**Product:** a battery-powered quadcopter drone for night light shows, with a dome lamp underneath.

**Who needs it and why**
- Show crews fly fleets of identical drones and carry them by van.
- One person must set out and pack many drones in the dark.

**Goals and targets**
- Volume: 200 a year.
- Flight: 9 minutes with the lamp on, at about 500 W mean draw.
- Supply: 22.2 V nominal, to suit the crew's chargers.
- Take-off mass: under 4 kg, the limit of the operating class.
- Span: at most 1.1 m across the turning rotors.
- Packed: fits a 360 mm cube with propellers on, and stands by itself.
- Set-up and battery change: no tools, under 2 minutes together.
- Lamp: at least 70 W electrical in flight, full colour, set by DMX, seen from below and all round.

**Loads and safety**
- Each rotor gives 15 N at full thrust. The frame carries 19 N upward at each motor, which allows for gusts.
- One hand action cuts all power.
- A fault in the show electronics must not take down the flight electronics.

**Environment**
- Outdoors at night, 0 to 35 °C.
- Not flown in rain, but a shower on the ground must not harm the lamp.
- Lands on stages and turf with bumps up to 15 mm.

**Cost**
- Aim: €1,600 a drone for parts and labour.
- Special tooling: €15,000 at most for the whole product.

**Maker**
- A small-batch precision workshop with two assemblers.
- It can't cut or drill carbon fibre itself.

**Design reasoning**

**What the brief comes down to**

The frame's worst load in flight is 19 N up at each motor. The hard parts are a 1.1 m flying machine that packs into 360 mm, arms that lock rigidly without tools, and a lamp that must shed its heat.

**Design decisions**

1. **Rotor size.** The motors sit 300 mm from the centre and carry 376 mm propellers. The span is 600 + 376 = 976 mm, with 48 mm between neighbouring discs. Using the full 1.1 m would allow 427 mm propellers on a 336 mm radius. Folded down from a pivot 248 mm high, those pods would hang 7 mm off the ground, among the landing cushions.

2. **Arms that fold down.** Open, the rotors fill an 800 mm square. Folding sideways fails: the pivots on one side are 184 mm apart and each arm reaches 205 mm, so a folded arm would run into the next arm's hinge. Loose arms would mean plugs to make in the dark. I fold each arm 87° down, 130 mm from the centre, which leaves its pod about 43 mm above the ground. The blades fold inward under rubber bands.

3. **A stop for thrust, a pin for weight.** Thrust puts 19 N × 0.17 m = 3.2 N m on the hinge.
   - A locking pin carrying that would wear loose. Instead, lift presses the arm's forked tail on to a solid bridge in the hinge bracket. At 16 mm from the pivot that is about 200 N.
   - A 5 mm cross pin lies over the tail and holds only the arm's weight. A spring pushes it home with about 7 N. Two red knobs pull it back 6 mm.
   - The pin rests on a level land, so it neither wedges nor cams out. It has 0.1 mm nominal play.

4. **Two plates, not a shell.** A moulded body would take most of the tooling money for 200 pieces a year. Two 2 mm plates, 35 mm apart, take the hinge moment as forces in their own planes, about 100 N each. The top plate is phenolic laminate, which is lighter than aluminium. The bottom is 6061 aluminium, because the splayed legs bend it.

5. **Tubes.** The arms are 20 × 18 mm carbon tube, bought cut and drilled, since the shop can't do that. At the collar bolt's hole the moment is 19 N × 149 mm = 2.8 N m on about 214 mm³, or 13 MPa before stress concentration. A 3 mm dowel in each pod sets the motor upright.

6. **Drive.** At 15 N a 376 mm rotor needs 111 W of ideal power, about 170 W at the shaft. At 6,000 rpm that is 0.27 N m, against the motor's 0.3 rated and 0.4 peak. The speed controller sits in the pod, so only two power leads and a signal lead cross the hinge. They pass under the pivot, where folding slackens them.

7. **Folding blades.** A blade of about 11 g, centred 80 mm out, pulls 350 N at 6,000 rpm. Its steel sleeve bears on 4.5 mm of nylon in the hub and 3.5 mm in the cap, where half the pull gives 10 MPa. The sleeve, not the blade, takes the screws' clamping load. Two screws release the whole propeller, so it is balanced and changed as a unit.

8. **Battery in a cage under the plates.** The 80 × 130 × 29 mm pack slides out at the rear after one strap is opened. Above the frame it would put its heavy leads beside the compass. Greatest current is 4 × 18 A for the motors and about 6 A for the lamp, 78 A in all. A 90 A anti-spark plug behind one leg is the main switch.

9. **Lamp lowest, on its own cooler.** A lamp on top would be hidden from below by the frame.
   - The 165 mm aluminium plate carries five finned blocks, with two 40 mm fans 0.5 mm above the fins.
   - With 75 W of heat and 22 m³/h of free-air flow, the air warms by about 10 K.
   - The opal dome is nearly a hemisphere, so light leaves sideways as well as down.

10. **Legs.** Feet on the pods would fold away with them, and the drone must stand when packed. Two splayed legs carry skids 252 mm apart, and leave 22 mm under the dome.

11. **Separate supplies.** A 5 V converter feeds only the autopilot and, through it, its radios and the satellite receiver. The lamp and the show computer each have their own fuse from the battery. Each motor branch needs one too, on the power board, because a shorted lead without one could start a fire. These four aren't in the model yet. A rating of 25 A carries the motor's 18 A, and is still a current that the 16 AWG silicone leads bear.

**Making**

- Laminate plates and cage walls: routed from 2 mm sheet, the pod covers from 1.5 mm. The aluminium bottom plate is routed too. The walls have tabs, so the cage squares itself without a welding or bending step.
- Hinge brackets, pods and leg sockets: milled 6061, anodised.
- Arm sockets, T-joints, pins and knobs: turned, then milled or drilled where needed.
- Hubs, deck, lamp rim and cases: laser-sintered PA12, which needs no tool. The holes of hubs and caps are drilled in a jig, so that the propeller runs true.
- Blades: moulded PA6-GF30. At 800 of each hand a year, with equal weight needed, each hand earns its own mould.
- Dome: formed polycarbonate over one raised tool. Cushions: foam from a simple mould.
- Lamp plate, thermal pad, dome gasket and the satellite receiver's seal: laser-cut. Heat sinks: sawn from one extruded profile.
- Lock springs: coiled stainless wire. Skid plugs: turned ABS. Power and LED boards: FR4, with reflowed parts.
- Bought: motors, speed controllers, autopilot, radios, satellite receiver, lamp driver, fans, battery, carbon tubes, standoffs, fasteners and, once it is chosen, the waterproof cover.

**Assembly and service**

1. Screw the four hinges to the bottom plate, each with its lock already working.
2. Build each pod on its tube, bolt the tube into its socket, then add the speed controller and cover.
3. Fit the power board, radio case and legs.
4. Build the lamp, then the cage on top of it, and hang both under the bottom plate. A long cable tie round both legs then keeps them from spreading.
5. Close with the top plate; add autopilot, radios and deck.
6. Screw on the balanced propellers, slide in the battery and close the strap.

In service, three screws free the dome, and four each pod's cover.

**Check against the brief**

- Volume, 200 a year: met by the choice of processes; only blades, dome, cushions and the heat sinks' profile need moulds, a forming tool or a die.
- Flight time and 500 W: to be tested. The pack holds 22.2 × 4.5 = 100 Wh, and 9 minutes at 500 W takes 75 Wh. My wiring budget allows 27 A in hover, or 600 W, which would leave only 10%.
- 22.2 V: met.
- Mass under 4 kg: to be weighed. The budget is 3.3 kg; the metal and phenolic pieces may bring it to about 3.7 kg.
- Span: met, 976 mm.
- Packed size: met, about 314 × 314 × 323 mm, standing on its skids.
- No tools: met. Under 2 minutes: to be tested.
- Lamp power: met at the driver, at least 4 × 1.65 A × 12 V = 79 W. Holding it in flight is to be tested. On the ground the lamp dims itself from 75 °C, because full colour needs the rotors' wash.
- Colour by DMX: met. Seen all round: met, except for narrow shadows from the legs and skids.
- 19 N at each motor: to be tested with a proof load. The tube has ample strength by the sum above; pod clamp, screws and laminate plate are still to be proved.
- One action cuts power: met, by the plug.
- Show fault kept from flight electronics: met for the supply, by the separate converter and fuses; to be tested for the data lead between show computer and autopilot.
- Shower on the ground: to be tested. The lamp has a gasket, drains and a vent. The power board and autopilot are only sheltered, so each drone needs a waterproof cover to draw over it on the ground, which has still to be added.
- 0 to 35 °C: to be tested, with the lamp as the limit.
- 15 mm bumps: to be tested with hard landings on stage and turf. There are 22 mm with the cushions unloaded. The T-joints reach 10.4 mm below the skids' axes, which stand 15 mm up, so they touch firm ground after 4.6 mm of crush and leave 22 − 4.6 = 17.4 mm. Legs, bottom plate and soft turf may give more than the 2.4 mm to spare. If they do, the leg tubes must be longer, for which the packed height leaves 37 mm.
- Cost and tooling: not costed. Routed sheet, sintered nylon and bought tubes serve the aim.

A trade-off I accept: full thrust is 60 N, 1.85 times the weight at 3.3 kg but only 1.65 times at 3.7 kg, enough for formations and not for strong wind. The danger of a fall isn't one, and stays open. A quadcopter can't hold itself level with a dead rotor, so nobody may stand below; the show crews have still to be asked whether they can keep to that. As the other rotors could drive it off to one side, the autopilot must stop all motors by itself once the drone leans over 60° for 0.3 s. Even at 3.3 kg it can't hold its height beyond 57°, where the cosine is 1/1.85, so no planned flight leans that far. So far there is only a stop switch on the remote; the automatic stop is still to be set up and tested. The ground must also be cleared as far as the drone can drift. That need is missed so far: the distance has to be worked out from the show's height, speed and wind.

**Open points**

The model that follows doesn't have these yet, and they hold up its release:
- the show crews' answer, whether they can keep everybody out from below
- the distance to clear round the show
- the four motor fuses on the power board
- the autopilot's own motor stop
- the waterproof cover

design.py (build123d, millimetres) builds the pieces and their assembly, and ends with product, the parts list, where each made piece names the folder of its shop programs. Its other words: bodies: what moves as one, the first standing still; joins: how the copies of a body hold; joints: a tree, each at 0 in the pose drawn; flexible: thin and springy; stops: copies that meet at the end of a range; springs: their two ends; cables: drawn only; order: each copy with the way it comes from, and how far; show: about six seconds of the product at work; yearly: how many are made in a year; spec: the ratings, loads, sizes and flows of such a product; drives: what moves each axis; balances: it walks, flies, swims or balances; tolerances: datums, sizes and fits that matter, by piece. Part 1 of 3:

FILE: design.py
"""Folding light-show quadcopter with a dome lamp."""

import math
from functools import cache

from build123d import *


# Screws; those that go into tapped metal get medium thread lock
M3, M3_CORE, M3_CLEAR = 3, 2.5, 3.2
TAP_DEPTH, CORE_DEPTH = 7, 9  # blind M3 holes
TAPPING, TAPPING_PILOT = 2.9, 2.3
WASHER = (7, M3_CLEAR, 0.5)  # ISO 7089
HEAD_ROOM = 6.2
LEAD_IN = 0.4

# Layout: arms front left, front right, rear right, rear left
ARM_ANGLES = (225, 315, 45, 135)
SPINS = (1, -1, 1, -1)  # 1 is anticlockwise from above
MOTOR_R, ARM_Z = 300, 250

PLATE_T, PLATE_GAP = 2, 35
DECK_LOW = ARM_Z - PLATE_GAP / 2  # upper face of the bottom plate
DECK_HIGH = ARM_Z + PLATE_GAP / 2  # lower face of the top plate
PLATE_UNDER, PLATE_TOP = DECK_LOW - PLATE_T, DECK_HIGH + PLATE_T
PLATE_CORNERS = [(85, 30), (98, 66), (72, 92), (33, 114), (12, 108)]
PLATE_CORNER_R = 6
PLATE_POST = (78, 26.5)
POST_D = 6
LEAD_SLOT, LEAD_SLOT_Y = (46, 10), -58
PLATE_WINDOW, PLATE_WINDOW_Y = (48, 44, 8), 72
BATTERY_GROMMETS = [(-56, -27), (-56, -44)]  # plus and minus, each in a hole of its own
LAMP_GROMMET = (44, 92)  # its leads pass beside the battery's way out
GROMMET_D, GROMMET_WALL, GROMMET_LIP = 12, 2, 2

# Tubes: stock roll-wrapped carbon tube, which its supplier cuts to length and drills
TUBE_D, TUBE_WALL, TUBE_HOLE, SKID_D = 20, 1, 3.1, 12
ARM_TUBE_L, LEG_TUBE_L, SKID_L = 122, 205, 290

# Slit collar of the arm sockets, leg sockets and T-joints, for 20 x 18 tube
COLLAR_D, COLLAR_BORE, COLLAR_DEPTH = 24, 20.1, 20
COLLAR_FLATS, COLLAR_FLAT_L = 22.4, 14
COLLAR_BOLT, SLIT, SLIT_DEPTH = 9, 1, 17

# Arm hinge; x runs along the arm from the pivot, z from the tube's axis
PIVOT_R, PIVOT_Z, PIN_D, PIN_PLAY = 130, -2, 5, 0.04
BRACKET_BACK, BRACKET_WALL, BRACKET_W, FORK_W = -50, 6, 29, 17
BRACKET_FOOT, BRIDGE_L, FORK_CORNER = -14, 9, 4.5
NOSE_R, NOSE_TOP, NOSE_CHAMFER, NOSE_ROOT, NOSE_SLOPE = 7.8, 13.5, 4, 3.5, 5
BRACKET_SCREWS = [(x, y) for x in (-45, -20) for y in (-11.5, 11.5)]
CHEEK_WINDOW, CHEEK_WINDOW_AT, CHEEK_WINDOW_R = (15, 14), (-32.5, -4), 3.5
NOSE_HOLE, NOSE_HOLE_Z = 3, 6.5
CABLE_HOLE, CABLE_HOLE_Z, BUSH_D, BUSH_BORE, BUSH_FLANGE, BUSH_BARB = 9, -3, 8.9, 7.5, (11, 1), (9.8, 1.5)
LOCK_X, LOCK_Z, LOCK_TRAVEL, LOCK_SLOT = -15, 8.5, 6, 5.2  # the slot's ends stop the lock pin
RAMP_L, RAMP_H = 1.5, 0.5  # leads the lock pin on to the tail's level land, where it neither wedges nor cams out
SOCKET_MOUTH, SOCKET_L, BEAD_D, BEAD_L, BEAD_SLOPE = 30, 22, 25.5, 2, 1.5
SOCKET_PASSAGE, PASSAGE_Z = 9.8, -4.8  # under the pivot, so that folding slackens the leads
TAIL_END, TAIL_LOW, TAIL_HIGH, TAIL_W, TAIL_FORK = -18.5, -7, LOCK_Z - PIN_D / 2, 15.8, 10
PIVOT_BUSH_D, PIVOT_BUSH_L, PIVOT_BUSH_FLANGE = 6, 3, (10, 0.5)  # flanged polymer bush, pressed into each lug
GUIDE_X, GUIDE_W, GUIDE_H, GUIDE_WALL, GUIDE_LEG = (-28, -12), 9.4, 10.5, 1, (1.5, 7.6, 4)
LINER_PLAY, LINER_DISC, LINER_WALL, LINER_NOSE, LINER_SLEEVE = 0.3, 1.5, 1, 2.6, 16.6
PIVOT_HEAD, PIVOT_HEAD_T, PIN_CHAMFER = 7, 1.5, 0.3
PIN_L, LOCK_PIN_L = BRACKET_W + 0.2, BRACKET_W + 0.6
KNOB_D, KNOB_L, KNOB_WAIST, KNOB_RIM, KNOB_BORE, KNOB_WEB = 11, 10, 9, 3, 6.5, 5
PLUNGER_HEAD, PLUNGER_HEAD_L, PLUNGER_STEM, PLUNGER_STEM_L, PLUNGER_GUIDE, PLUNGER_EYE = 8, 9, 4, 31, 4.2, 5.1
SPRING_D, SPRING_WIRE, SPRING_COILS, SPRING_FREE = 5.8, 0.6, 16, 38
SPRING_L = LOCK_X - PLUNGER_HEAD_L / 2 - BRACKET_BACK - BRACKET_WALL
FOLD = 87

# Motor pod; x runs along the arm from the motor's axis, z from the tube's axis
POD_TOP, POD_SEAT, POD_FLOOR, POD_COVER_T, POD_WALL = 7, 4.5, -12, 1.5, 1.5
POD_OUTER, POD_INNER, POD_NOSE, POD_BOSS = (21.5, 24), (-38, 19.5), 35, 3.5
POD_BACK, CLAMP_STEP = -40.5, -43.5
POD_SCREWS = [(x, s * y) for x, y in (POD_OUTER, POD_INNER) for s in (-1, 1)]
CLAMP_END, CLAMP_SCREW, CLAMP_GAP, CLAMP_SEAM = -65, (-60, 14), 0.6, 0.2
ARCH_R, ARCH_END, ARCH_ROOT = 12, -36, 1.5
ARCH_SLOTS, ARCH_SLOT_W, ARCH_SLOT_Z = (-58, -49), 3, 9.5
LEAD_WINDOW, LEAD_WINDOW_X = (11, 19), -30.5
NOSE_VENT, NOSE_VENT_X = (14, 4.5), 28
POD_VENT_X, POD_VENT_Z, POD_VENT_H, POD_VENT_CUTTER = (-24, 11), -2.5, 2, 20
POD_PIN, POD_PIN_HOLE, POD_PIN_X = (3, 6), 2.98, -54  # ISO 2338 dowel, pressed in; it stands in the tube's lower wall and sets the motor upright
ESC_SIZE, ESC_X = (42, 24, 6), 6
BULLET, BULLET_Y, PHASE_SOCKET = (4.2, 8), 5.5, (12, 11.5, 6.4)  # 3.5 mm bullet sockets and an MR30 on the speed controller

# Outrunner motor: base with four M3 on a 25 mm circle, propeller seat with two M3 at 12 mm
MOTOR_D, MOTOR_H, MOTOR_PCD, PROP_SCREWS, SHAFT_D, SHAFT_RELIEF = 50, 27, 25, 12, 4, 9
MOTOR_FOOT, MOTOR_SKIRT, MOTOR_TUBE, MOTOR_TUBE_H = 4, 6.3, 13, 21
RING_Z, RING_T = (7, 20), 1.4
STATOR_D, STATOR_Z, TEETH, POLES, AIR_GAP = 43, (9.5, 17.5), 12, 14, 0.3
BEARING, BEARING_Z = (4, 9, 4), (1, 17)  # 684

# Folding propeller
BLADE_PIVOT, BLADE_FOLD, BLADE_STOP = 20, 93.5, 95
HUB_T, HUB_GAP, HUB_CAP_T, HUB_END, HUB_WAIST, HUB_MIDDLE = 4.5, 6.4, 3.5, 18, 14, 20
HUB_BLOCK, HUB_SCREW_SEAT = (17, 24.6), 4
HUB_SLEEVE_D, SLEEVE_PLAY = 4.5, 0.05  # steel sleeves take the screws' clamping load off the nylon
HUB_SLEEVE_L = HUB_SCREW_SEAT - 0.3  # as they are tightened, the heads bed into the sintered seat and stop on the sleeves
HUB_PILOT = SHAFT_D + 0.1
ROOT_D, ROOT_T, SLEEVE_D, SLEEVE_THREAD, BLADE_WASHER_D, BLADE_WASHER_T = 17, 4.4, 5, 6.5, 14, 0.8
ROOT_Z = HUB_T + BLADE_WASHER_T + ROOT_T / 2
SLEEVE_L = HUB_T + HUB_GAP + HUB_CAP_T  # it bears the blade's pull in the whole thickness of hub and cap
O_RING, O_RING_GROOVE = (8, 1.5), (2, 0.8)  # bore and cord, width and depth; squeezed 20%, it sets the blade's friction
BLADE_EDGE = 0.7
BLADE_ARCH = 0.015  # of the chord: both faces are arched, which hollows the underside and gives the lift
BLADE_ROWS = [  # from the pivot, chord in plan, thickness, pitch angle, height of the chord's middle
    (5, 12, 3, 0, -0.8), (10, 13.5, 3.4, 0, -0.8), (17, 20, 3.4, 10, -0.9), (32, 36, 3.2, 20, -2), (45, 34.5, 2.9, 17.5, -1.6),
    (70, 30, 2.5, 13.5, -0.8), (100, 25, 2.1, 10.5, 0.1), (130, 19.5, 1.7, 8.5, 1), (155, 15, 1.3, 7, 1.7), (164, 10, 1.1, 6.5, 1.9), (168, 4, 1, 6.5, 2)]
BAND_D, BAND_AT_HUB, BAND_AT_TUBE = 2.2, -10.5, -80

# Landing gear
SKID_X, SKID_Z, LEG_SPLAY = 126, 15, 15
LEG_AXIS = (PLATE_UNDER - SKID_Z) / math.cos(math.radians(LEG_SPLAY))
LEG_TOP_X = SKID_X - LEG_AXIS * math.sin(math.radians(LEG_SPLAY))
TEE_SKID, TEE_L, TEE_END, TEE_TAPER, TEE_BORE = 32, 41, 15, 20, 12.1
LEG_FOOT = TEE_SKID - COLLAR_DEPTH
LEG_BORE, LEG_BOSS_L, LEG_FLANGE, LEG_FLANGE_R, LEG_SCREW, LEG_RELIEF = 25, 22, (29, 36), 4, (9, 14), 16
LEG_SOCKET_H = LEG_AXIS - LEG_FOOT - LEG_TUBE_L + LEG_BORE
CUSHION_D, CUSHION_L, CUSHION_Y, CUSHION_GROOVE, CUSHION_PITCH = 30, 64, 99, (3, 2.5), 13.5
CUSHION_BORE = 11.6  # bonded on with contact adhesive
PLUG_HEAD, PLUG_L, PLUG_D = 2, 8, 9.8
TIE_Z, TIE_W, TIE_T = 141.5, 3.6, 1.2

CAGE_DROP, CAGE_H, CAGE_SIZE, CAGE_CORNER = 10, 70, (105, 170), 6
ROOF_Z = PLATE_UNDER - CAGE_DROP - PLATE_T
FLOOR_TOP = ROOF_Z - CAGE_H
FLOOR_Z = FLOOR_TOP - PLATE_T
CAGE_POST, CAGE_HANGER = (46.5, 77), (43, 70)  # the hangers stand beside the posts, so that the roof isn't bent
SIDE_X, SIDE_L, FRONT_Y, REAR_Y, END_W = 49, 144, -61, 72, 95.6
WALL_H, TAB_L, TAB_PLAY, TAB_RELIEF = CAGE_H - 0.2, 14, 0.2, 2.4
SIDE_TABS, END_TABS, SHELF_TABS = (-28, 28), (-38, 38), (-40, 25)
END_TAB_L = 8
SHELF_Z, SHELF_Y, SHELF_CHAMFER = 34.5, (-59.5, 77), 8
REAR_TABS = (-20, 20)  # of the rear wall, flush in the shelf
FRONT_WINDOWS = [(76, 23, 22, 6), (76, 7.5, 41.5, 3)]  # width, height, middle, corner
SIDE_WINDOWS = [(76, 22, 26, 18), (52, 21, -30, 53), (58, 21, 35, 53)]  # length, height, middle
ROOF_WINDOW, ROOF_WINDOW_PITCH = (58, 54, 8), 66
SHELF_WINDOW, SHELF_WINDOW_PITCH, SHELF_WINDOW_AT = (38, 62, 8), 46, -8
FLOOR_SLOT, FLOOR_SLOT_AT = (100, 21), (19, -19)
STRAP_Z, STRAP_W, STRAP_T = 2, 16, 1.2  # round the two rear posts, behind the battery
BATTERY_SIZE = (80, 130, 29)
BATTERY_Y = CAGE_POST[1] - POST_D / 2 - STRAP_T - BATTERY_SIZE[1] / 2
BUMPER, BUMPER_Z, BATTERY_PAD, BATTERY_PAD_X = (60, 14, 4), 19, (10, 40, 6), 34.5  # foam before and above the battery takes up its tolerance
DRIVER_SIZE, DRIVER_Y, DRIVER_SCREW, DRIVER_EAR_T = (58, 28, 18), 52, 34, 4
DRIVER_SOCKET, DRIVER_SOCKET_AT = (13, 7, 5), (20, 4)  # the lamp's socket, which stands down through the floor
BAY_SIZE, BAY_Y, BAY_WALL, BAY_WINDOW = (20, 37, 58), -31.5, 1.5, (11, 46)
BAY_SCREWS, BAY_BOSS = [(-10, 10), (32.5, 41)], (6.4, 8.5)  # y and z
DUCT_W, DUCT_END, DUCT_H, DUCT_FACE, DUCT_WINDOW = 16, 52, 45, 3, (22, 24, 4)  # carries the battery's socket to behind the leg
XT90, XT90_SOCKET_L, XT90_FLANGE, XT90_SCREWS, XT90_PITCH, XT90_Z = (11, 22), 18, (15, 41, 3), 32, 11, 22  # XT90E panel socket
XT90_NOSE, XT90_GRIP = (8.6, 19, 9), (10.5, 21, 20)  # XT90-S plug

# Lamp
LAMP_POST, LAMP_POST_L, LAMP_PLATE_D, LAMP_PLATE_T = (44.5, 55.5), 35, 165, 3
LAMP_TOP = FLOOR_Z - LAMP_POST_L
LAMP_UNDER = LAMP_TOP - LAMP_PLATE_T
LAMP_HOLE, LAMP_HOLE_AT = 11, (37, 40)
LAMP_LEAD_R, LAMP_LEAD_ANGLE, LAMP_LEAD_D, LAMP_SEAL_D, LAMP_SEAL_BARB, LAMP_SEAL_ROOM = 65, 60, 6, 10, 11.6, 14  # a sheathed lead, tight in its grommet
LED_PLUG_R, LED_PLUG_ANGLE = 57, 30
FINS, FIN_PITCH, FIN_T, SINK_BASE, SINK_H, SINK_L = 10, 5.3, 1.3, 3, 18.5, 50
SINK_W = (FINS - 1) * FIN_PITCH + FIN_T
SINK_STEP, SINK_SCREW = SINK_W + 0.2, 3 * FIN_PITCH
PIN_SINK_H, PIN_SINK_L, PIN_ROWS, PIN_CUT, PIN_PITCH, PIN_FOOT = 10, 48, 7, 3, 7, 3.5
PIN_SINK_HOLES = [(0, -SINK_SCREW), (0, SINK_SCREW), (-4 * FIN_PITCH, -12.5), (4 * FIN_PITCH, -12.5)]  # the last two press the LED board on its diagonals
RIM_R, RIM_FLARE, RIM_T, LOBES, LOBE_R, TROUGH_R = 87.5, 47, 1.6, 6, 114, 92
RIM_SCREW_R, RIM_SCREW_ANGLES = 78.5, (0, 45, 135, 180, 225, 315)
RIM_DRAIN, RIM_DRAIN_Z, RIM_DRAIN_ANGLE = (4, 1.6), 0.9, 15
RIM_SPIGOT, RIM_SPIGOT_H, RIM_BOSS, PAD_GAP = (74.5, 84.2), 7, 5, 0.4
DOME_R, DOME_T, DOME_SKIRT_R, DOME_SKIRT_H, DOME_DRAFT, DOME_SCREWS = 75, 1.5, 86.5, 10.5, 3, (270, 30, 150)
DOME_CENTRE, DOME_TRIM, DOME_SCREW_Z, RIM_LEDGE = -11.5, 1, -4.1, 0.7
DOME_VENT, DOME_PAD = 2, (5, 0.4)  # the vent at the pole drains the dome too
GASKET_T, GASKET_D, GASKET_GROOVE, GASKET_PLAY = 3, (153, 162), 1.4, 0.5  # squeezed to 2
DOME_PILOT_L = 8  # blind
BOARD_T, LED_BOARD_D, LED_NOTCH, THERMAL_T = 1.6, 139, 10, 0.5
FAN_S, FAN_T, FAN_P, FAN_HOLE, FAN_BORE, FAN_HUB, FAN_STRUT, FAN_WIRE = 40, 10, 32, 3.5, 37.4, 21, 2, 1.2
FAN_X, FAN_DROP, FAN_SCREW, FAN_SCREW_CLEAR = 20.2, 6, 4.2, 4.5

# Distribution board on the 30.5 mm pattern of flight stacks
PDB_AF, PDB_HOLES, PDB_LIFT = 84, 30.5, 6
PDB_BATTERY, PDB_BATTERY_PITCH, PDB_BATTERY_HOLE, PDB_PLUG_R, PDB_SOCKET_Y, PDB_AUX_X = -34, 14, 4.4, 29.5, -38.5, -11.5
XT30_PITCH, XT30_CONTACT, XT30_H = 5, 4, 5.2

# Radio case between the plates
CASE_SIZE, CASE_Y, CASE_WALL, CASE_LID_H = (73, 32, 27.5), -86, 1.6, 6.5
CASE_GROOVES, CASE_GROOVE, CASE_SCREW, CASE_LEAD_Y, CASE_LEAD_Z = (10.5, 17), 0.7, 30, -9, 22
CASE_DATA, CASE_SLOT, CASE_SCREW_SINK, COMPUTER_SIZE = (31, 6), 4, 3.5, (50, 26, 24)
CASE_SCREW_Y = -3  # a driver passes in front of the cage

# Avionics
DECK_POST, DECK_POST_L, DECK_T, DECK_EDGE, DECK_SKIN = (43.5, 60), 25, 6, 1.5, 2
DECK_Z = PLATE_TOP + DECK_POST_L
DECK_SCREW_SINK = 2
DECK_POCKET, DECK_POCKET_PITCH, PUCK_LEAD_SLOT = (60, 14), 92, (13, 6)  # the slot passes a 6-way JST GH plug
DECK_CORNERS = [(18, -60), (48, -68), (63, -55), (61, -47), (47, -35), (41, -14), (41, 24), (51, 60), (49, 71), (38, 72), (20, 56)]
CRADLE_D, CRADLE_H, CRADLE_SLOT, CRADLE_SLOT_AT = (92, 78), 3.5, (4.5, 6), (29, 33)
PUCK_Z = DECK_Z + DECK_T + CRADLE_H
PUCK_D, PUCK_FOOT, PUCK_BASE_H, PUCK_WALL, PUCK_SEAL_T, PUCK_SEAL_GAP = 88, 76, 7, 1.6, 2, 1.6
PUCK_COVER_H, PUCK_SHOULDER, PUCK_SCREW_R, PUCK_LEAD = 10, (38, 7.5), 31, (0, 29)
PUCK_SEAMS = [(18, 0.8), (36.6, 0.6)]  # radius, width
DIMPLE_D, DIMPLE_RINGS = 2.6, [(21, 20), (25.5, 24), (30, 28), (34.5, 32)]  # radius, count
AUTOPILOT_SIZE = (54, 76, 16.5)
PAD_S, PAD_T, PAD_AT = 16, 2, (17, 27)
GNSS_D, GNSS_T, GNSS_AERIAL = 50, 4, (32, 32, 10)
SOCKETS = [(-22.5, 5.5), (-15.5, 5.5), (-8.5, 5.5), (-1.5, 5.5), (10, 15), (22.5, 5.5)]  # middle, width
REAR_SOCKETS = [(-15, 7), (0, 7), (15, 7)]  # control receiver, satellite receiver, telemetry radio
RADIO_SIZE, RADIO_AT = (12, 36, 14), (35, -8)

LOW = (Align.CENTER, Align.CENTER, Align.MIN)
HIGH = (Align.CENTER, Align.CENTER, Align.MAX)
FLIP = Rot(180, 0, 0)


def four(x, y):
    return [(x, y), (-x, y), (-x, -y), (x, -y)]


def polar(r, angle):
    return r * math.cos(math.radians(angle)), r * math.sin(math.radians(angle))


def tan(angle):
    return math.tan(math.radians(angle))


def bore(d, depth):
    """A hole down from each current location."""
    Cylinder(d / 2, depth, align=HIGH, mode=Mode.SUBTRACT)


def blind_m3():
    bore(M3, TAP_DEPTH)
    bore(M3_CORE, CORE_DEPTH)


def turned(points):
    """A body of revolution about z through (radius, z) corners."""
    with BuildPart() as body:
        with BuildSketch(Plane.XZ):
            Polygon(*points, align=None)
        revolve()
    return body.part


def ring(outer, inner, height):
    with BuildPart() as body:
        with BuildSketch():
            Circle(outer / 2)
            Circle(inner / 2, mode=Mode.SUBTRACT)
        extrude(amount=height)
    return body.part


def sheet(sketch, thickness=PLATE_T):
    with BuildPart() as plate:
        extrude(sketch, amount=thickness, dir=(0, 0, 1))
    return plate.part


HINGE_HOLES = [tuple(Vector(PIVOT_R + x, y).rotate(Axis.Z, a))[:2] for a in ARM_ANGLES for x, y in BRACKET_SCREWS]
LEG_HOLES = [(s * LEG_TOP_X + x, y) for s in (1, -1) for x, y in four(*LEG_SCREW)]
PDB_POSTS = four(PDB_HOLES / 2, PDB_HOLES / 2)
CASE_HOLES = [(s * CASE_SCREW, CASE_Y + CASE_SCREW_Y) for s in (-1, 1)]
FAN_HOLES = [(s * FAN_X + x, y) for s in (-1, 1) for x, y in four(FAN_P / 2, FAN_P / 2)]
DRIVER_HOLES = [(-DRIVER_SCREW, DRIVER_Y), (DRIVER_SCREW, DRIVER_Y)]
SINK_HOLES = [(k * SINK_STEP + s * SINK_SCREW, 0) for k in (-1, 0, 1) for s in (-1, 1)] + [(k * x, k * (SINK_STEP + y)) for k in (-1, 1) for x, y in PIN_SINK_HOLES]
LAMP_LEAD = polar(LAMP_LEAD_R, LAMP_LEAD_ANGLE)
RIM_HOLES = [polar(RIM_SCREW_R, a) for a in RIM_SCREW_ANGLES]
PUCK_HOLES = [polar(PUCK_SCREW_R, a) for a in (45, 135, 225, 315)]
MOTOR_HOLES = [polar(MOTOR_PCD / 2, a) for a in (45, 135, 225, 315)]
CLAMP_HOLES = [(CLAMP_SCREW[0], s * CLAMP_SCREW[1]) for s in (-1, 1)]


# ---------------------------------------------------------------- centre plates

def plate_outline():
    right = [(x, -y) for x, y in PLATE_CORNERS[::-1]] + PLATE_CORNERS
    with BuildSketch() as outline:
        Polygon(*right, *[(-x, -y) for x, y in right], align=None)
        fillet(outline.vertices(), PLATE_CORNER_R)
        with Locations(*HINGE_HOLES, *four(*PLATE_POST)):
            Circle(M3_CLEAR / 2, mode=Mode.SUBTRACT)
    return outline.sketch


def make_top_plate():
    with BuildPart() as plate:
        extrude(plate_outline(), amount=PLATE_T)
        with BuildSketch():
            with Locations(*four(*DECK_POST)):
                Circle(M3_CLEAR / 2)
            with Locations((0, LEAD_SLOT_Y)):
                SlotOverall(*LEAD_SLOT)
        extrude(amount=PLATE_T, mode=Mode.SUBTRACT)
    return plate.part


def make_bottom_plate():
    with BuildPart() as plate:
        extrude(plate_outline(), amount=PLATE_T)
        with BuildSketch():
            with Locations(*LEG_HOLES, *four(*CAGE_HANGER), *PDB_POSTS, *CASE_HOLES):
                Circle(M3_CLEAR / 2)
            with Locations(*BATTERY_GROMMETS, LAMP_GROMMET):
                Circle(GROMMET_D / 2)
            with Locations((0, PLATE_WINDOW_Y)):
                RectangleRounded(*PLATE_WINDOW)
        extrude(amount=PLATE_T, mode=Mode.SUBTRACT)
    return plate.part


# ---------------------------------------------------------------- arm hinge

def bracket_profile():
    """The cheeks' outline in x and z."""
    top, root = PLATE_GAP / 2, PIVOT_Z - NOSE_R / math.cos(math.radians(NOSE_SLOPE)) + BRACKET_FOOT * tan(NOSE_SLOPE)
    heel = Vector(0, PIVOT_Z) + polar(NOSE_R, NOSE_SLOPE - 90)
    with BuildSketch() as profile:
        with BuildLine():
            Polyline((NOSE_R, PIVOT_Z), (NOSE_R, NOSE_TOP - NOSE_CHAMFER), (NOSE_R - NOSE_CHAMFER, NOSE_TOP), (BRACKET_FOOT, NOSE_TOP), (BRACKET_FOOT, top),
                     (BRACKET_BACK, top), (BRACKET_BACK, -top), (BRACKET_FOOT, -top), (BRACKET_FOOT, root), heel)
            RadiusArc(heel, (NOSE_R, PIVOT_Z), -NOSE_R)
        make_face()
        fillet([v for v in profile.vertices() if abs(v.X - BRACKET_FOOT) < 0.01 and abs(v.Y) < top - 1], NOSE_ROOT)
    return profile.sketch


def fork_pocket(start, end):
    with BuildSketch() as pocket:
        with Locations(((start + end) / 2, 0)):
            RectangleRounded(end - start, FORK_W, FORK_CORNER)
    return pocket.sketch


def cheek_openings():
    with BuildSketch() as openings:
        with Locations(CHEEK_WINDOW_AT):
            RectangleRounded(*CHEEK_WINDOW, CHEEK_WINDOW_R)
        with Locations((LOCK_X - LOCK_TRAVEL / 2, LOCK_Z)):
            SlotOverall(LOCK_TRAVEL + PIN_D, LOCK_SLOT)
    return openings.sketch


FORK_START, FORK_OUT, FORK_FLARE = BRACKET_BACK + BRACKET_WALL, NOSE_R + 10, 0.8


def make_hinge_bracket():
    with BuildPart() as bracket:
        extrude(Plane.XZ * bracket_profile(), amount=BRACKET_W / 2, both=True)
        extrude(Plane.XY.offset(TAIL_LOW) * fork_pocket(FORK_START, FORK_OUT), amount=PLATE_GAP, mode=Mode.SUBTRACT)
        for start, end in ((FORK_START, BRACKET_FOOT - BRIDGE_L), (BRACKET_FOOT, FORK_OUT)):  # the bridge between them is the arm's upper stop
            extrude(fork_pocket(start, end), amount=PLATE_GAP, both=True, mode=Mode.SUBTRACT)
        with BuildSketch():
            Polygon((NOSE_R - FORK_FLARE, -FORK_W / 2), (NOSE_R, -FORK_W / 2 - FORK_FLARE), (NOSE_R, FORK_W / 2 + FORK_FLARE), (NOSE_R - FORK_FLARE, FORK_W / 2), align=None)
        extrude(amount=PLATE_GAP, both=True, mode=Mode.SUBTRACT)  # lead-in for the socket's tail
        extrude(Plane.XZ * cheek_openings(), amount=BRACKET_W, both=True, mode=Mode.SUBTRACT)
        with BuildSketch(Plane.XZ):
            with Locations((0, PIVOT_Z)):
                Circle(PIN_D / 2)
            with Locations((0, NOSE_HOLE_Z)):
                Circle(NOSE_HOLE / 2)
        extrude(amount=BRACKET_W, both=True, mode=Mode.SUBTRACT)
        with BuildSketch(Plane.YZ.offset(BRACKET_BACK)):
            with Locations((0, CABLE_HOLE_Z)):
                Circle(CABLE_HOLE / 2)
            with Locations((0, LOCK_Z)):
                Circle(PLUNGER_GUIDE / 2)
        extrude(amount=BRACKET_WALL + 1, mode=Mode.SUBTRACT)
        for face in (Pos(0, 0, PLATE_GAP / 2), Pos(0, 0, -PLATE_GAP / 2) * FLIP):
            with Locations(*[face * Pos(x, y) for x, y in BRACKET_SCREWS]):
                blind_m3()
    return bracket.part


def collar_cuts(depth, bead=0):
    """Bore with its lead-in, flats, cross hole and slit of a collar whose mouth lies on z = 0."""
    r = COLLAR_BORE / 2
    add(turned([(0, 0), (0, -depth), (r, -depth), (r, -LEAD_IN), (r + LEAD_IN, 0)]), mode=Mode.SUBTRACT)
    with Locations((0, 0, -bead)), GridLocations(COLLAR_FLATS + 4, 0, 2, 1):
        Box(4, COLLAR_D, COLLAR_FLAT_L - bead, align=HIGH, mode=Mode.SUBTRACT)
    with Locations((0, 0, -COLLAR_BOLT)):
        Cylinder(M3_CLEAR / 2, 2 * COLLAR_D, rotation=(0, 90, 0), mode=Mode.SUBTRACT)
    Box(SLIT, 2 * COLLAR_D, SLIT_DEPTH, align=HIGH, mode=Mode.SUBTRACT)


def tail_section():
    """The two lugs of the socket's tail; the piece's x points down on the raised arm."""
    with BuildSketch() as lugs:
        with Locations((-(TAIL_HIGH + TAIL_LOW) / 2, 0)):
            Rectangle(TAIL_HIGH - TAIL_LOW, TAIL_W)
        Rectangle(COLLAR_D, TAIL_FORK, mode=Mode.SUBTRACT)
    return lugs.sketch


def on_ramp(x):
    """The point of the tail's ramp at x along the arm, as the piece's x and z."""
    return RAMP_H * (1 - (x - TAIL_END) / RAMP_L) - TAIL_HIGH, x - SOCKET_MOUTH


RAMP_FOOT, RAMP_HEAD = on_ramp(TAIL_END), on_ramp(TAIL_END + RAMP_L)
BEAD_PROFILE = [(BEAD_D / 2 - LEAD_IN, 0), (BEAD_D / 2, -LEAD_IN), (BEAD_D / 2, -BEAD_L), (COLLAR_D / 2, -BEAD_L - BEAD_SLOPE)]


def make_arm_socket():
    with BuildPart() as socket:
        add(turned([(0, 0), *BEAD_PROFILE, (COLLAR_D / 2, -SOCKET_L), (0, -SOCKET_L)]))
        extrude(Plane.XY.offset(-SOCKET_L) * tail_section(), amount=SOCKET_MOUTH - TAIL_END - SOCKET_L, dir=(0, 0, -1))
        with BuildSketch(Plane.XZ):
            Polygon(RAMP_FOOT, RAMP_HEAD, (RAMP_HEAD[0], RAMP_FOOT[1]), align=None)
        extrude(amount=TAIL_W, both=True, mode=Mode.SUBTRACT)
        collar_cuts(COLLAR_DEPTH, BEAD_L + BEAD_SLOPE)
        with Locations((-PASSAGE_Z, 0, 0)):
            bore(SOCKET_PASSAGE, SOCKET_L)
        with Locations((-PIVOT_Z, 0, -SOCKET_MOUTH)):
            Cylinder(PIVOT_BUSH_D / 2, COLLAR_D, rotation=(90, 0, 0), mode=Mode.SUBTRACT)
    return socket.part


def make_pivot_bush():
    """Its flange stands on z = 0 and takes the arm's side play."""
    (flange, t), inner, outer = PIVOT_BUSH_FLANGE, PIN_D / 2 + 0.01, PIVOT_BUSH_D / 2 + 0.02
    foot = t - PIVOT_BUSH_L
    return turned([(inner, foot), (outer - 0.2, foot), (outer, foot + 0.4), (outer, 0), (flange / 2, 0), (flange / 2, t), (inner, t)])


def make_lead_guide():
    """A trough astride the bracket's bridge: it keeps the leads off the metal and out from under the tail's lugs."""
    (start, end), (leg_t, leg_w, leg_h) = GUIDE_X, GUIDE_LEG
    with BuildPart() as guide:
        with BuildSketch(Plane.YZ.offset(start)):
            Rectangle(GUIDE_W, GUIDE_H, align=(Align.CENTER, Align.MIN))
            with Locations((0, GUIDE_WALL)):
                RectangleRounded(GUIDE_W - 2 * GUIDE_WALL, 2 * GUIDE_H, 1, align=(Align.CENTER, Align.MIN), mode=Mode.SUBTRACT)
        extrude(amount=end - start)
        with Locations((BRACKET_FOOT - BRIDGE_L / 2, 0, 0)), GridLocations(BRIDGE_L + leg_t + 0.4, 0, 2, 1):
            Box(leg_t, leg_w, leg_h, align=HIGH)
    return guide.part


def make_tube_liner():
    """In the arm tube's root: its nose lines the socket's passage, and its sleeve keeps the leads off the collar bolt."""
    r, nose, bolt = TUBE_D / 2 - TUBE_WALL - LINER_PLAY / 2, (SOCKET_PASSAGE - LINER_PLAY) / 2, COLLAR_DEPTH - COLLAR_BOLT
    hole = M3 + 2 * LINER_PLAY
    with BuildPart() as liner:
        with BuildSketch():
            Circle(r)
            with Locations((r, 0)):
                Rectangle(5, 6, mode=Mode.SUBTRACT)  # open where the passage comes close to the tube's wall
        extrude(amount=LINER_DISC)
        with Locations((-PASSAGE_Z, 0, 0)):
            Cylinder(nose, LINER_NOSE, align=HIGH)
        chamfer(liner.edges().group_by(Axis.Z)[0], 0.3)
        with Locations((-1, 0, 0)):
            Box(LINER_SLEEVE / 2 - 2, 3 * LINER_WALL, bolt, align=(Align.MAX, Align.CENTER, Align.MIN))
        with Locations((0, 0, bolt)):
            Cylinder(hole / 2 + LINER_WALL, LINER_SLEEVE, rotation=(0, 90, 0))
            Cylinder(hole / 2, 2 * r, rotation=(0, 90, 0), mode=Mode.SUBTRACT)
        with Locations((-PASSAGE_Z, 0, LINER_DISC + 1)):
            bore(2 * (nose - LINER_WALL), LINER_DISC + LINER_NOSE + 1)
    return liner.part


def make_pivot_pin():
    with BuildPart() as pin:
        Cylinder((PIN_D - PIN_PLAY) / 2, PIN_L, align=HIGH)
        with Locations((0, 0, -PIN_L)):
            Cylinder(PIVOT_HEAD / 2, PIVOT_HEAD_T, align=HIGH)
        chamfer(pin.edges().group_by(Axis.Z)[-1], PIN_CHAMFER)
        blind_m3()
    return pin.part


def make_lock_pin():
    with BuildPart() as pin:
        Cylinder(PIN_D / 2, LOCK_PIN_L, align=HIGH)
        chamfer(pin.edges().filter_by(GeomType.CIRCLE), PIN_CHAMFER)
        with Locations(Pos(), Pos(0, 0, -LOCK_PIN_L) * FLIP):
            blind_m3()
    return pin.part


KNOB_PROFILE = [(KNOB_D / 2 - 0.5, 0), (KNOB_D / 2, -0.5), (KNOB_D / 2, -KNOB_RIM + 0.5), (KNOB_WAIST / 2, -KNOB_RIM - 1),
                (KNOB_WAIST / 2, KNOB_RIM + 1 - KNOB_L), (KNOB_D / 2, KNOB_RIM - 0.5 - KNOB_L), (KNOB_D / 2, -KNOB_L)]


def make_lock_knob():
    with BuildPart() as knob:
        add(turned([(0, 0), *KNOB_PROFILE, (0, -KNOB_L)]))
        bore(KNOB_BORE, KNOB_L - KNOB_WEB)
        bore(M3_CLEAR, KNOB_L)
    return knob.part


def make_lock_plunger():
    with BuildPart() as plunger:
        Cylinder(PLUNGER_STEM / 2, PLUNGER_STEM_L, align=HIGH)
        with Locations((0, 0, -PLUNGER_STEM_L)):
            Cylinder(PLUNGER_HEAD / 2, PLUNGER_HEAD_L, align=HIGH)
        chamfer(plunger.edges().group_by(Axis.Z)[-1], LEAD_IN)
        with Locations((0, 0, -PLUNGER_STEM_L - PLUNGER_HEAD_L / 2)):
            Cylinder(PLUNGER_EYE / 2, 2 * PLUNGER_HEAD, rotation=(90, 0, 0), mode=Mode.SUBTRACT)
    return plunger.part


def make_lock_spring():
    return ring(SPRING_D, SPRING_D - 2 * SPRING_WIRE, SPRING_L)


# ---------------------------------------------------------------- tubes

ARM_TUBE_HOLES = [COLLAR_DEPTH - COLLAR_BOLT]
LEG_TUBE_HOLES = [COLLAR_DEPTH - COLLAR_BOLT, LEG_TUBE_L - LEG_BORE + COLLAR_BOLT]


def tube(d, length, holes=()):
    with BuildPart() as body:
        add(ring(d, d - 2 * TUBE_WALL, length))
        for z in holes:
            with Locations((0, 0, z)):
                Cylinder(TUBE_HOLE / 2, 2 * d, rotation=(0, 90, 0), mode=Mode.SUBTRACT)
    return body.part


def make_arm_tube():
    with BuildPart() as arm:
        add(tube(TUBE_D, ARM_TUBE_L, ARM_TUBE_HOLES))
        with Locations((0, 0, MOTOR_R + POD_PIN_X - PIVOT_R - SOCKET_MOUTH + COLLAR_DEPTH)):
            Cylinder(TUBE_HOLE / 2, TUBE_D, rotation=(0, 90, 0), align=LOW, mode=Mode.SUBTRACT)  # for the pod's dowel
    return arm.part


def make_leg_tube():
    return tube(TUBE_D, LEG_TUBE_L, LEG_TUBE_HOLES)


def make_skid_tube():
    return tube(SKID_D, SKID_L)


# ---------------------------------------------------------------- motor pod

def pod_shape(inset=0.0):
    """The pod's walls in plan, without its screw bosses."""
    (xo, yo), (xi, yi) = POD_OUTER, POD_INNER
    yo, yi, back, nose = yo + 1 - inset, yi + 1 - inset, POD_BACK + inset, POD_NOSE - inset
    with BuildSketch() as shape:
        with BuildLine():
            Polyline((xo, yo), (xi, yi), (back, yi - 1), (back, 1 - yi), (xi, -yi), (xo, -yo))
            ThreePointArc((xo, -yo), (nose, 0), (xo, yo))
        make_face()
    return shape.sketch


def rounded_inside(sketch, radius):
    """The sketch with a cutter's radius in each of its hollow corners."""
    return Face(sketch.face().outer_wire().offset_2d(radius).offset_2d(-radius))


@cache
def pod_outline(clamp):
    with BuildSketch() as outline:
        add(pod_shape())
        with Locations(*POD_SCREWS):
            Circle(POD_BOSS)
        if clamp:
            with Locations(((CLAMP_END + POD_BACK) / 2 + 0.5, 0)):
                Rectangle(POD_BACK - CLAMP_END + 1, 2 * ARCH_R)
            with Locations((CLAMP_SCREW[0], 0)):
                SlotCenterToCenter(2 * CLAMP_SCREW[1], 2 * (CLAMP_SCREW[0] - CLAMP_END), rotation=90)
    return rounded_inside(outline.sketch, 2.2)


@cache
def pod_room():
    with BuildSketch() as room:
        add(pod_shape(POD_WALL))
        with Locations(*POD_SCREWS):
            Circle(POD_BOSS, mode=Mode.SUBTRACT)
        fillet(room.vertices(), 2.2)
    return room.sketch


def arch_section():
    """What stands above the clamp's ears, in y and z."""
    with BuildSketch() as arch:
        Circle(ARCH_R)
        Rectangle(4 * ARCH_R, 2 * POD_TOP)
        fillet([v for v in arch.vertices() if abs(v.X) < ARCH_R and abs(v.Y) > 1], ARCH_ROOT)
        Rectangle(2 * ARCH_R, 2 * ARCH_R, align=(Align.CENTER, Align.MIN), mode=Mode.INTERSECT)
        Rectangle(4 * ARCH_R, 2 * POD_TOP - 2, mode=Mode.SUBTRACT)
    return arch.sketch


def tube_seat():
    """The room of a 20 mm tube, with a round end."""
    with Locations((ARCH_END, 0, 0)):
        Cylinder(TUBE_D / 2, ARCH_END - CLAMP_END + 5, rotation=(0, 90, 0), align=HIGH, mode=Mode.SUBTRACT)
        Sphere(TUBE_D / 2, rotation=(0, 90, 0), mode=Mode.SUBTRACT)


def pod_stretch(start, end):
    """The part of the pod's outline that lies between two values of x."""
    with BuildSketch() as stretch:
        add(pod_outline(True))
        with Locations(((start + end) / 2, 0)):
            Rectangle(end - start, 100, mode=Mode.INTERSECT)
    return stretch.sketch


def motor_plate_openings():
    with BuildSketch() as openings:
        Circle(SHAFT_RELIEF / 2)
        with Locations((LEAD_WINDOW_X, 0)):
            RectangleRounded(*LEAD_WINDOW, 2.2)
        with Locations((NOSE_VENT_X, 0)):
            SlotOverall(*NOSE_VENT, rotation=90)
    return openings.sketch


def make_motor_plate():
    with BuildPart() as plate:
        extrude(Plane.XY.offset(POD_SEAT) * pod_stretch(CLAMP_STEP, POD_NOSE + 1), amount=POD_TOP - POD_SEAT, dir=(0, 0, 1))
        extrude(Plane.YZ.offset(CLAMP_STEP) * arch_section(), amount=ARCH_END - CLAMP_STEP)
        tube_seat()
        extrude(motor_plate_openings(), amount=ARCH_R, mode=Mode.SUBTRACT)
        with Locations(*[(x, y, POD_TOP) for x, y in POD_SCREWS + MOTOR_HOLES]):
            bore(M3_CLEAR, POD_TOP)
    return plate.part


def make_tube_clamp():
    end = CLAMP_STEP - CLAMP_SEAM
    with BuildPart() as clamp:
        extrude(Plane.XY.offset(CLAMP_GAP / 2) * pod_stretch(CLAMP_END - 1, end), amount=POD_TOP - CLAMP_GAP / 2, dir=(0, 0, 1))
        extrude(Plane.YZ.offset(CLAMP_END) * arch_section(), amount=end - CLAMP_END)
        tube_seat()
        with Locations(*[(x, 0, ARCH_SLOT_Z) for x in ARCH_SLOTS]):
            Box(ARCH_SLOT_W, 2 * ARCH_R, ARCH_R, align=LOW, mode=Mode.SUBTRACT)
        with Locations(*[(x, y, POD_TOP) for x, y in CLAMP_HOLES]):
            bore(M3_CLEAR, POD_TOP)
    return clamp.part


def pod_wall_y(x):
    (xo, yo), (xi, yi) = POD_OUTER, POD_INNER
    return yi + 1 + (yo - yi) * (x - xi) / (xo - xi)


def vent_path(side):
    """Ends of the line along which the round-ended side vent is swept."""
    return [(x, side * (pod_wall_y(x) + POD_VENT_CUTTER / 2 - POD_WALL - 0.7)) for x in POD_VENT_X]


def make_pod_body():
    with BuildPart() as body:
        extrude(Plane.XY.offset(POD_FLOOR) * pod_outline(True), amount=POD_SEAT - POD_FLOOR, dir=(0, 0, 1))
        with Locations((CLAMP_STEP, 0, -CLAMP_GAP / 2)):
            Box(50, 50, 10, align=(Align.MAX, Align.CENTER, Align.MIN), mode=Mode.SUBTRACT)
        with Locations((CLAMP_STEP, 0, -POD_TOP)):
            Box(50, 50, 10, align=(Align.MAX, Align.CENTER, Align.MAX), mode=Mode.SUBTRACT)
        extrude(Rot(180, 0, 0) * Plane.YZ.offset(CLAMP_END).location * arch_section(), amount=CLAMP_STEP - CLAMP_END, dir=(1, 0, 0))
        extrude(pod_room(), amount=20, both=True, mode=Mode.SUBTRACT)
        tube_seat()
        with Locations((POD_BACK, 0, 0)):
            Box(9, TUBE_D, 10, align=LOW, mode=Mode.SUBTRACT)
        with BuildSketch(Plane.XY.offset(POD_VENT_Z)):
            for side in (-1, 1):
                SlotArc(Edge.make_line(*vent_path(side)), POD_VENT_CUTTER)
        extrude(amount=POD_VENT_H / 2, both=True, mode=Mode.SUBTRACT)
        for face in (Pos(0, 0, POD_SEAT), Pos(0, 0, POD_FLOOR) * FLIP):
            with Locations(*[face * Pos(x, y) for x, y in POD_SCREWS]):
                blind_m3()
        with Locations(*CLAMP_HOLES):
            bore(M3, 10)
        with Locations((POD_PIN_X, 0)):
            bore(POD_PIN_HOLE, ARCH_R + 1)
    return body.part


def make_pod_cover():
    with BuildPart() as cover:
        extrude(pod_outline(False), amount=POD_COVER_T, dir=(0, 0, 1))
        with Locations(*[(x, y, POD_COVER_T) for x, y in POD_SCREWS]):
            bore(M3_CLEAR, POD_COVER_T)
    return cover.part


def make_speed_controller():
    length, width, height = ESC_SIZE
    with BuildPart() as unit:
        Box(length, width, height / 2, align=LOW)
        with Locations((3, 0, height / 2)), GridLocations(10, 10, 3, 2):
            Box(6, 5, 1.2, align=LOW)  # power switches
        with Locations((4 - length / 2, 0, height - 1)):
            Cylinder(3, width - 8, rotation=(90, 0, 0))  # capacitor
        with Locations((1 - length / 2, 0, height / 2)):
            with GridLocations(0, 2 * BULLET_Y, 1, 2):
                Cylinder(BULLET[0] / 2, BULLET[1], rotation=(0, 90, 0), align=HIGH)  # plus is a socket and minus a pin, so that they can't be swapped
            Box(5, 4, 3, align=(Align.MAX, Align.CENTER, Align.CENTER))  # throttle lead's socket
        with Locations((3, 0, height / 2)):
            Box(*PHASE_SOCKET, align=LOW)
    return unit.part


# ---------------------------------------------------------------- motor

def make_motor_base():
    r = MOTOR_D / 2
    with BuildPart() as base:
        add(turned([(0, 0), (r - 3, 0), (r - 1, MOTOR_FOOT), (r - 0.5, MOTOR_SKIRT), (r - 2.5, MOTOR_SKIRT), (r - 4, MOTOR_FOOT),
                    (MOTOR_TUBE / 2, MOTOR_FOOT), (MOTOR_TUBE / 2, MOTOR_TUBE_H), (0, MOTOR_TUBE_H)]))
        with Locations((0, 0, 1.5)), PolarLocations(r, 4):
            Box(20, 19, 3, align=LOW, mode=Mode.SUBTRACT)  # air slots
        with Locations(*[(x, y, MOTOR_FOOT) for x, y in MOTOR_HOLES]):
            bore(M3, MOTOR_FOOT)
        with Locations((0, 0, MOTOR_TUBE_H)):
            bore(BEARING[1] - 2, MOTOR_TUBE_H)
        with Locations((0, 0, BEARING_Z[0] + BEARING[2])):
            bore(BEARING[1], BEARING_Z[0] + BEARING[2])
        with Locations((0, 0, MOTOR_TUBE_H)):
            bore(BEARING[1], BEARING[2])
    return base.part


@cache
def make_motor_stator():
    r = STATOR_D / 2
    with BuildPart() as stator:
        with BuildSketch(Plane.XY.offset(STATOR_Z[0])):
            Circle(r)
            Circle(r - 1.5, mode=Mode.SUBTRACT)
            with PolarLocations(r, TEETH, 180 / TEETH):
                Rectangle(6, 2, mode=Mode.SUBTRACT)
            with PolarLocations(r * 2 / 3, TEETH):
                Rectangle(r * 0.58, 3)
            Circle(MOTOR_TUBE / 2 + 2.5)
            Circle(MOTOR_TUBE / 2, mode=Mode.SUBTRACT)
        extrude(amount=STATOR_Z[1] - STATOR_Z[0])
    return stator.part


def make_motor_windings():
    middle, height = sum(STATOR_Z) / 2, STATOR_Z[1] - STATOR_Z[0]
    with BuildPart() as coil:
        for x, width in ((MOTOR_TUBE / 2 + 3.5, 4.8), (STATOR_D / 2 - 2.3, 9)):
            with BuildSketch(Plane.YZ.offset(x)), Locations((0, middle)):
                RectangleRounded(width, height + 5.5, width / 2 - 0.3)
        loft()
        with Locations((0, 0, middle)):
            Box(MOTOR_D, 3, height, mode=Mode.SUBTRACT)
    with BuildPart() as windings:
        with PolarLocations(0, TEETH):
            add(coil.part)
        with Locations((0, 0, STATOR_Z[0] - 3.2)):
            add(ring(MOTOR_TUBE + 13, MOTOR_TUBE + 9, 2))  # links between the coils
        add(ring(MOTOR_TUBE + 10, MOTOR_TUBE, 1).moved(Pos(0, 0, STATOR_Z[0] - 3.2)))
    return windings.part


def make_motor_rotor_ring():
    r = MOTOR_D / 2
    with BuildPart() as rotor:
        with BuildSketch(Plane.XY.offset(STATOR_Z[0] - 0.5)):
            Circle(r - 1)
            Circle(STATOR_D / 2 + AIR_GAP, mode=Mode.SUBTRACT)
            with PolarLocations(r - 2, POLES):
                Rectangle(6, 2, mode=Mode.SUBTRACT)
        extrude(amount=STATOR_Z[1] - STATOR_Z[0] + 1)  # magnets
        with Locations((0, 0, RING_Z[0])):
            add(ring(MOTOR_D, MOTOR_D - 2 * RING_T, RING_Z[1] - RING_Z[0]))
    return rotor.part


def make_motor_bell():
    r, low, seat = MOTOR_D / 2, RING_Z[1], HUB_MIDDLE / 2 - 1
    with BuildPart() as bell:
        add(turned([(SHAFT_D / 2, MOTOR_TUBE_H + 0.2), (3, MOTOR_TUBE_H + 0.2), (3, MOTOR_H - 4.5), (seat, MOTOR_H - 4.5), (r - 3, low + 0.5), (r - 3, low), (r + 0.3, low),
                    (r + 0.3, low + 1), (r - 0.7, low + 2), (r - 3, low + 2), (seat, MOTOR_H - 1), (seat, MOTOR_H), (SHAFT_D / 2, MOTOR_H)]))
        with BuildSketch():
            Circle(r - 3.2)
            Circle(seat + 0.2, mode=Mode.SUBTRACT)
            with PolarLocations(r / 2, 5, 18), GridLocations(0, 3.6, 1, 2):
                Rectangle(r, 1.6, mode=Mode.SUBTRACT)  # five twin spokes
        extrude(amount=MOTOR_H, mode=Mode.SUBTRACT)
        with Locations((0, 0, MOTOR_H)), GridLocations(PROP_SCREWS, 0, 2, 1):
            bore(M3, 4.5)
    return bell.part


def make_motor_shaft():
    with BuildPart() as shaft:
        with Locations((0, 0, -1)):
            Cylinder(SHAFT_D / 2, MOTOR_H + 5, align=LOW)
        chamfer(shaft.edges().filter_by(GeomType.CIRCLE), LEAD_IN)
        with Locations((0, 0, BEARING_Z[0] - 0.05)):
            Cylinder(3.5, 0.6, align=HIGH)  # circlip
    return shaft.part


def make_motor_bearing():
    return ring(BEARING[1], BEARING[0] + 0.04, BEARING[2])


# ---------------------------------------------------------------- propeller

def hub_outline(middle):
    with BuildSketch() as outline:
        Rectangle(HUB_WAIST, 2 * BLADE_PIVOT)
        Circle(middle / 2)
        with GridLocations(0, 2 * BLADE_PIVOT, 1, 2):
            Circle(HUB_END / 2)
        fillet([v for v in outline.vertices() if abs(abs(v.X) - HUB_WAIST / 2) < 0.01], 3)
        with GridLocations(0, 2 * BLADE_PIVOT, 1, 2):
            Circle((SLEEVE_D + SLEEVE_PLAY) / 2, mode=Mode.SUBTRACT)
    return outline.sketch


def hub_flutes():
    """The ways down to the two hub screws: the propeller comes off the motor in one piece."""
    with BuildSketch() as flutes:
        with GridLocations(PROP_SCREWS + HUB_MIDDLE, 0, 2, 1):
            SlotCenterToCenter(HUB_MIDDLE, HEAD_ROOM)
    return flutes.sketch


def make_propeller_hub():
    with BuildPart() as hub:
        extrude(hub_outline(HUB_MIDDLE), amount=HUB_T)
        with BuildSketch():
            RectangleRounded(*HUB_BLOCK, 0.8)
            with GridLocations(0, 2 * BLADE_PIVOT, 1, 2):
                Circle(ROOT_D / 2 + 0.5, mode=Mode.SUBTRACT)
        extrude(amount=HUB_T + HUB_GAP)
        extrude(Plane.XY.offset(HUB_SCREW_SEAT) * hub_flutes(), amount=SLEEVE_L, mode=Mode.SUBTRACT)
        with Locations((0, 0, HUB_T + HUB_GAP)):
            bore(HUB_PILOT, 20)
            with GridLocations(PROP_SCREWS, 0, 2, 1):
                bore(HUB_SLEEVE_D + SLEEVE_PLAY, 20)
    return hub.part

def make_hub_cap():
    (bore_d, cord), (width, depth) = O_RING, O_RING_GROOVE
    with BuildPart() as cap:
        extrude(hub_outline(HUB_END), amount=HUB_CAP_T)
        fillet(cap.faces().sort_by(Axis.Z)[-1].outer_wire().edges(), 1)
        extrude(hub_flutes(), amount=HUB_CAP_T, mode=Mode.SUBTRACT)
        with GridLocations(0, 2 * BLADE_PIVOT, 1, 2):
            add(ring(bore_d + cord + width, bore_d + cord - width, depth), mode=Mode.SUBTRACT)
    return cap.part


def make_hub_sleeve():
    return ring(HUB_SLEEVE_D, M3_CLEAR, HUB_SLEEVE_L)


def blade_chord(row, spin):
    """Trailing and leading edge of a blade row, as (y, z)."""
    _, chord, _, pitch, height = row
    return [(s * spin * chord / 2, height + s * chord / 2 * tan(pitch)) for s in (-1, 1)]


def blade(spin):
    with BuildPart() as body:
        for row in BLADE_ROWS:
            tail, nose = (Vector(p) for p in blade_chord(row, spin))
            land, crown, arch = Vector(0, BLADE_EDGE / 2), row[2] - BLADE_EDGE, BLADE_ARCH * row[1]
            along = lambda f, rise: nose + (tail - nose) * f + Vector(0, rise * crown + 4 * f * (1 - f) * arch)
            with BuildSketch(Plane.YZ.offset(row[0])):
                with BuildLine():
                    Spline(nose + land, along(0.1, 0.55) + land, along(0.35, 0.85) + land, along(0.7, 0.55) + land, tail + land)
                    Line(tail + land, tail - land)
                    Spline(tail - land, along(0.35, -0.15) - land, nose - land)
                    Line(nose - land, nose + land)
                make_face()
        loft(ruled=True)
        draft = ROOT_T / 2 * tan(1.5)
        add(turned([(0, -ROOT_T / 2), (ROOT_D / 2 - draft, -ROOT_T / 2), (ROOT_D / 2, BLADE_ROWS[0][4]), (ROOT_D / 2 - 2 * draft, ROOT_T / 2), (0, ROOT_T / 2)]))
        Cylinder(SLEEVE_D / 2 + 0.1, 2 * ROOT_T, mode=Mode.SUBTRACT)
    return body.part


def make_blade_ccw():
    return blade(1)


def make_blade_cw():
    return blade(-1)


def make_blade_sleeve():
    """A screw is tightened on each of its ends."""
    with BuildPart() as sleeve:
        Cylinder(SLEEVE_D / 2, SLEEVE_L, align=LOW)
        chamfer(sleeve.edges().filter_by(GeomType.CIRCLE), PIN_CHAMFER)
        with Locations(Pos(0, 0, SLEEVE_L), FLIP):
            bore(M3, SLEEVE_THREAD)
            bore(M3_CORE, SLEEVE_L)
    return sleeve.part


BLADE_Z = POD_TOP + MOTOR_H + ROOT_Z  # above the tube's axis


# ---------------------------------------------------------------- landing gear

def leg_flange():
    with BuildSketch() as flange:
        RectangleRounded(*LEG_FLANGE, LEG_FLANGE_R)
    return flange.sketch


LEG_SEAT = Pos(0, 0, -LEG_SOCKET_H) * Rot(0, 180 - LEG_SPLAY, 0)  # the socket's face on the bottom plate


def make_leg_socket():
    with BuildPart() as socket:
        Cylinder(COLLAR_D / 2, LEG_BOSS_L, align=HIGH)
        extrude(Plane.XY.offset(-LEG_BOSS_L) * leg_flange(), amount=-20)
        with Locations(LEG_SEAT):
            Box(80, 80, 30, align=LOW, mode=Mode.SUBTRACT)
        collar_cuts(LEG_BORE)
        bore(LEG_RELIEF, 50)
        with Locations(*[LEG_SEAT * Pos(x, y) for x, y in four(*LEG_SCREW)]):
            bore(M3, 14)
    return socket.part


TEE_PROFILE = [(COLLAR_D / 2 - LEAD_IN, 0), (COLLAR_D / 2, -LEAD_IN), (COLLAR_D / 2, -TEE_TAPER), (TEE_END / 2, 1 - TEE_L), (TEE_END / 2 - 1, -TEE_L)]


def make_tee_joint():
    with BuildPart() as tee:
        add(turned([(0, 0), *TEE_PROFILE, (0, -TEE_L)]))
        collar_cuts(COLLAR_DEPTH)
        with Locations((0, 0, -TEE_SKID)):
            Cylinder(TEE_BORE / 2, 2 * COLLAR_D, rotation=(90, 0, 0), mode=Mode.SUBTRACT)  # the skid is bonded in
    return tee.part


def make_cushion():
    width, depth = CUSHION_GROOVE
    with BuildPart() as cushion:
        with BuildSketch(Plane.XZ) as section:
            with Locations(((CUSHION_D + CUSHION_BORE) / 4, 0)):
                Rectangle((CUSHION_D - CUSHION_BORE) / 2, CUSHION_L)
            fillet(section.vertices().group_by(Axis.X)[-1], 2)
            with Locations((CUSHION_D / 2, 0)), GridLocations(0, CUSHION_PITCH, 1, 3):
                RectangleRounded(2 * depth, width, 1, mode=Mode.SUBTRACT)
        revolve()
    return cushion.part


def make_skid_plug():
    with BuildPart() as plug:
        Cylinder(PLUG_D / 2, PLUG_L, align=HIGH)
        chamfer(plug.edges().group_by(Axis.Z)[-1], LEAD_IN)
        with Locations((0, 0, -PLUG_L)):
            Cylinder(SKID_D / 2, PLUG_HEAD, align=HIGH)
    return plug.part


def make_leg_tie():
    """One long cable tie round both legs."""
    half = lambda z: SKID_X - (z - SKID_Z) * tan(LEG_SPLAY) + TUBE_D / 2 / math.cos(math.radians(LEG_SPLAY))
    with BuildPart() as tie:
        for grow, mode in ((TIE_T, Mode.ADD), (0, Mode.SUBTRACT)):
            for z in (0, TIE_W):
                with BuildSketch(Plane.XY.offset(z)):
                    SlotOverall(2 * (half(TIE_Z + z) + grow), TUBE_D + 2 * grow)
            loft(mode=mode)
        with Locations((half(TIE_Z) - TUBE_D + 4, -TUBE_D / 2 - 0.5, TIE_W / 2)):
            Box(6, 4, TIE_W + 1.4, align=(Align.CENTER, Align.MAX, Align.CENTER))  # head
    return tie.part


# ---------------------------------------------------------------- cage

def tab_slots(places, length, rotation=0):
    with Locations(*places):
        SlotOverall(length + PLATE_T + 2 * TAB_PLAY, PLATE_T + TAB_PLAY, rotation=rotation, mode=Mode.SUBTRACT)


def tabs(places, length, edge, way):
    """Tabs on the edge y = edge, with a relief at each root for the cutter's radius."""
    with Locations(*[(x, edge + way * PLATE_T / 2) for x in places]):
        Rectangle(length, PLATE_T)
    with Locations(*[(x + s * (length + TAB_RELIEF) / 2, edge) for x in places for s in (-1, 1)]):
        Circle(TAB_RELIEF / 2, mode=Mode.SUBTRACT)


def cage_plate():
    with BuildSketch() as plate:
        RectangleRounded(*CAGE_SIZE, CAGE_CORNER)
        with Locations(*four(*CAGE_POST)):
            Circle(M3_CLEAR / 2, mode=Mode.SUBTRACT)
        tab_slots([(s * SIDE_X, y) for s in (-1, 1) for y in SIDE_TABS], TAB_L, 90)
        tab_slots([(x, FRONT_Y) for x in END_TABS], END_TAB_L)
    return plate.sketch


def make_cage_floor():
    with BuildSketch() as floor:
        add(cage_plate())
        tab_slots([(x, REAR_Y) for x in END_TABS], END_TAB_L)
        with Locations(*[(s * FLOOR_SLOT_AT[0], FLOOR_SLOT_AT[1]) for s in (-1, 1)]):
            SlotOverall(*FLOOR_SLOT, rotation=90, mode=Mode.SUBTRACT)
        with Locations(*four(*LAMP_POST), *DRIVER_HOLES):
            Circle(M3_CLEAR / 2, mode=Mode.SUBTRACT)
        with Locations(*FAN_HOLES):
            Circle(FAN_SCREW_CLEAR / 2, mode=Mode.SUBTRACT)
        with Locations((DRIVER_SOCKET_AT[0], DRIVER_Y + DRIVER_SOCKET_AT[1])):
            RectangleRounded(DRIVER_SOCKET[0] + 3, DRIVER_SOCKET[1] + 3, 2, mode=Mode.SUBTRACT)
    return sheet(floor.sketch)


def make_cage_roof():
    with BuildSketch() as roof:
        add(cage_plate())
        with Locations(*four(*CAGE_HANGER)):
            Circle(M3_CLEAR / 2, mode=Mode.SUBTRACT)
        with GridLocations(0, ROOF_WINDOW_PITCH, 1, 2):
            RectangleRounded(*ROOF_WINDOW, mode=Mode.SUBTRACT)
    return sheet(roof.sketch)


def make_cage_front():
    with BuildSketch() as wall:
        Rectangle(END_W, WALL_H, align=(Align.CENTER, Align.MIN))
        tabs(END_TABS, END_TAB_L, 0, -1)
        tabs(END_TABS, END_TAB_L, WALL_H, 1)
        for width, height, middle, corner in FRONT_WINDOWS:
            with Locations((0, middle)):
                RectangleRounded(width, height, corner, mode=Mode.SUBTRACT)
    return sheet(wall.sketch)


def make_cage_rear():
    """Half height: the battery slides out over it."""
    width, height, _, corner = FRONT_WINDOWS[0]
    with BuildSketch() as wall:
        Rectangle(END_W, SHELF_Z, align=(Align.CENTER, Align.MIN))
        tabs(END_TABS, END_TAB_L, 0, -1)
        tabs(REAR_TABS, TAB_L, SHELF_Z, 1)
        with Locations((0, SHELF_Z / 2)):
            RectangleRounded(width, height, corner, mode=Mode.SUBTRACT)
    return sheet(wall.sketch)
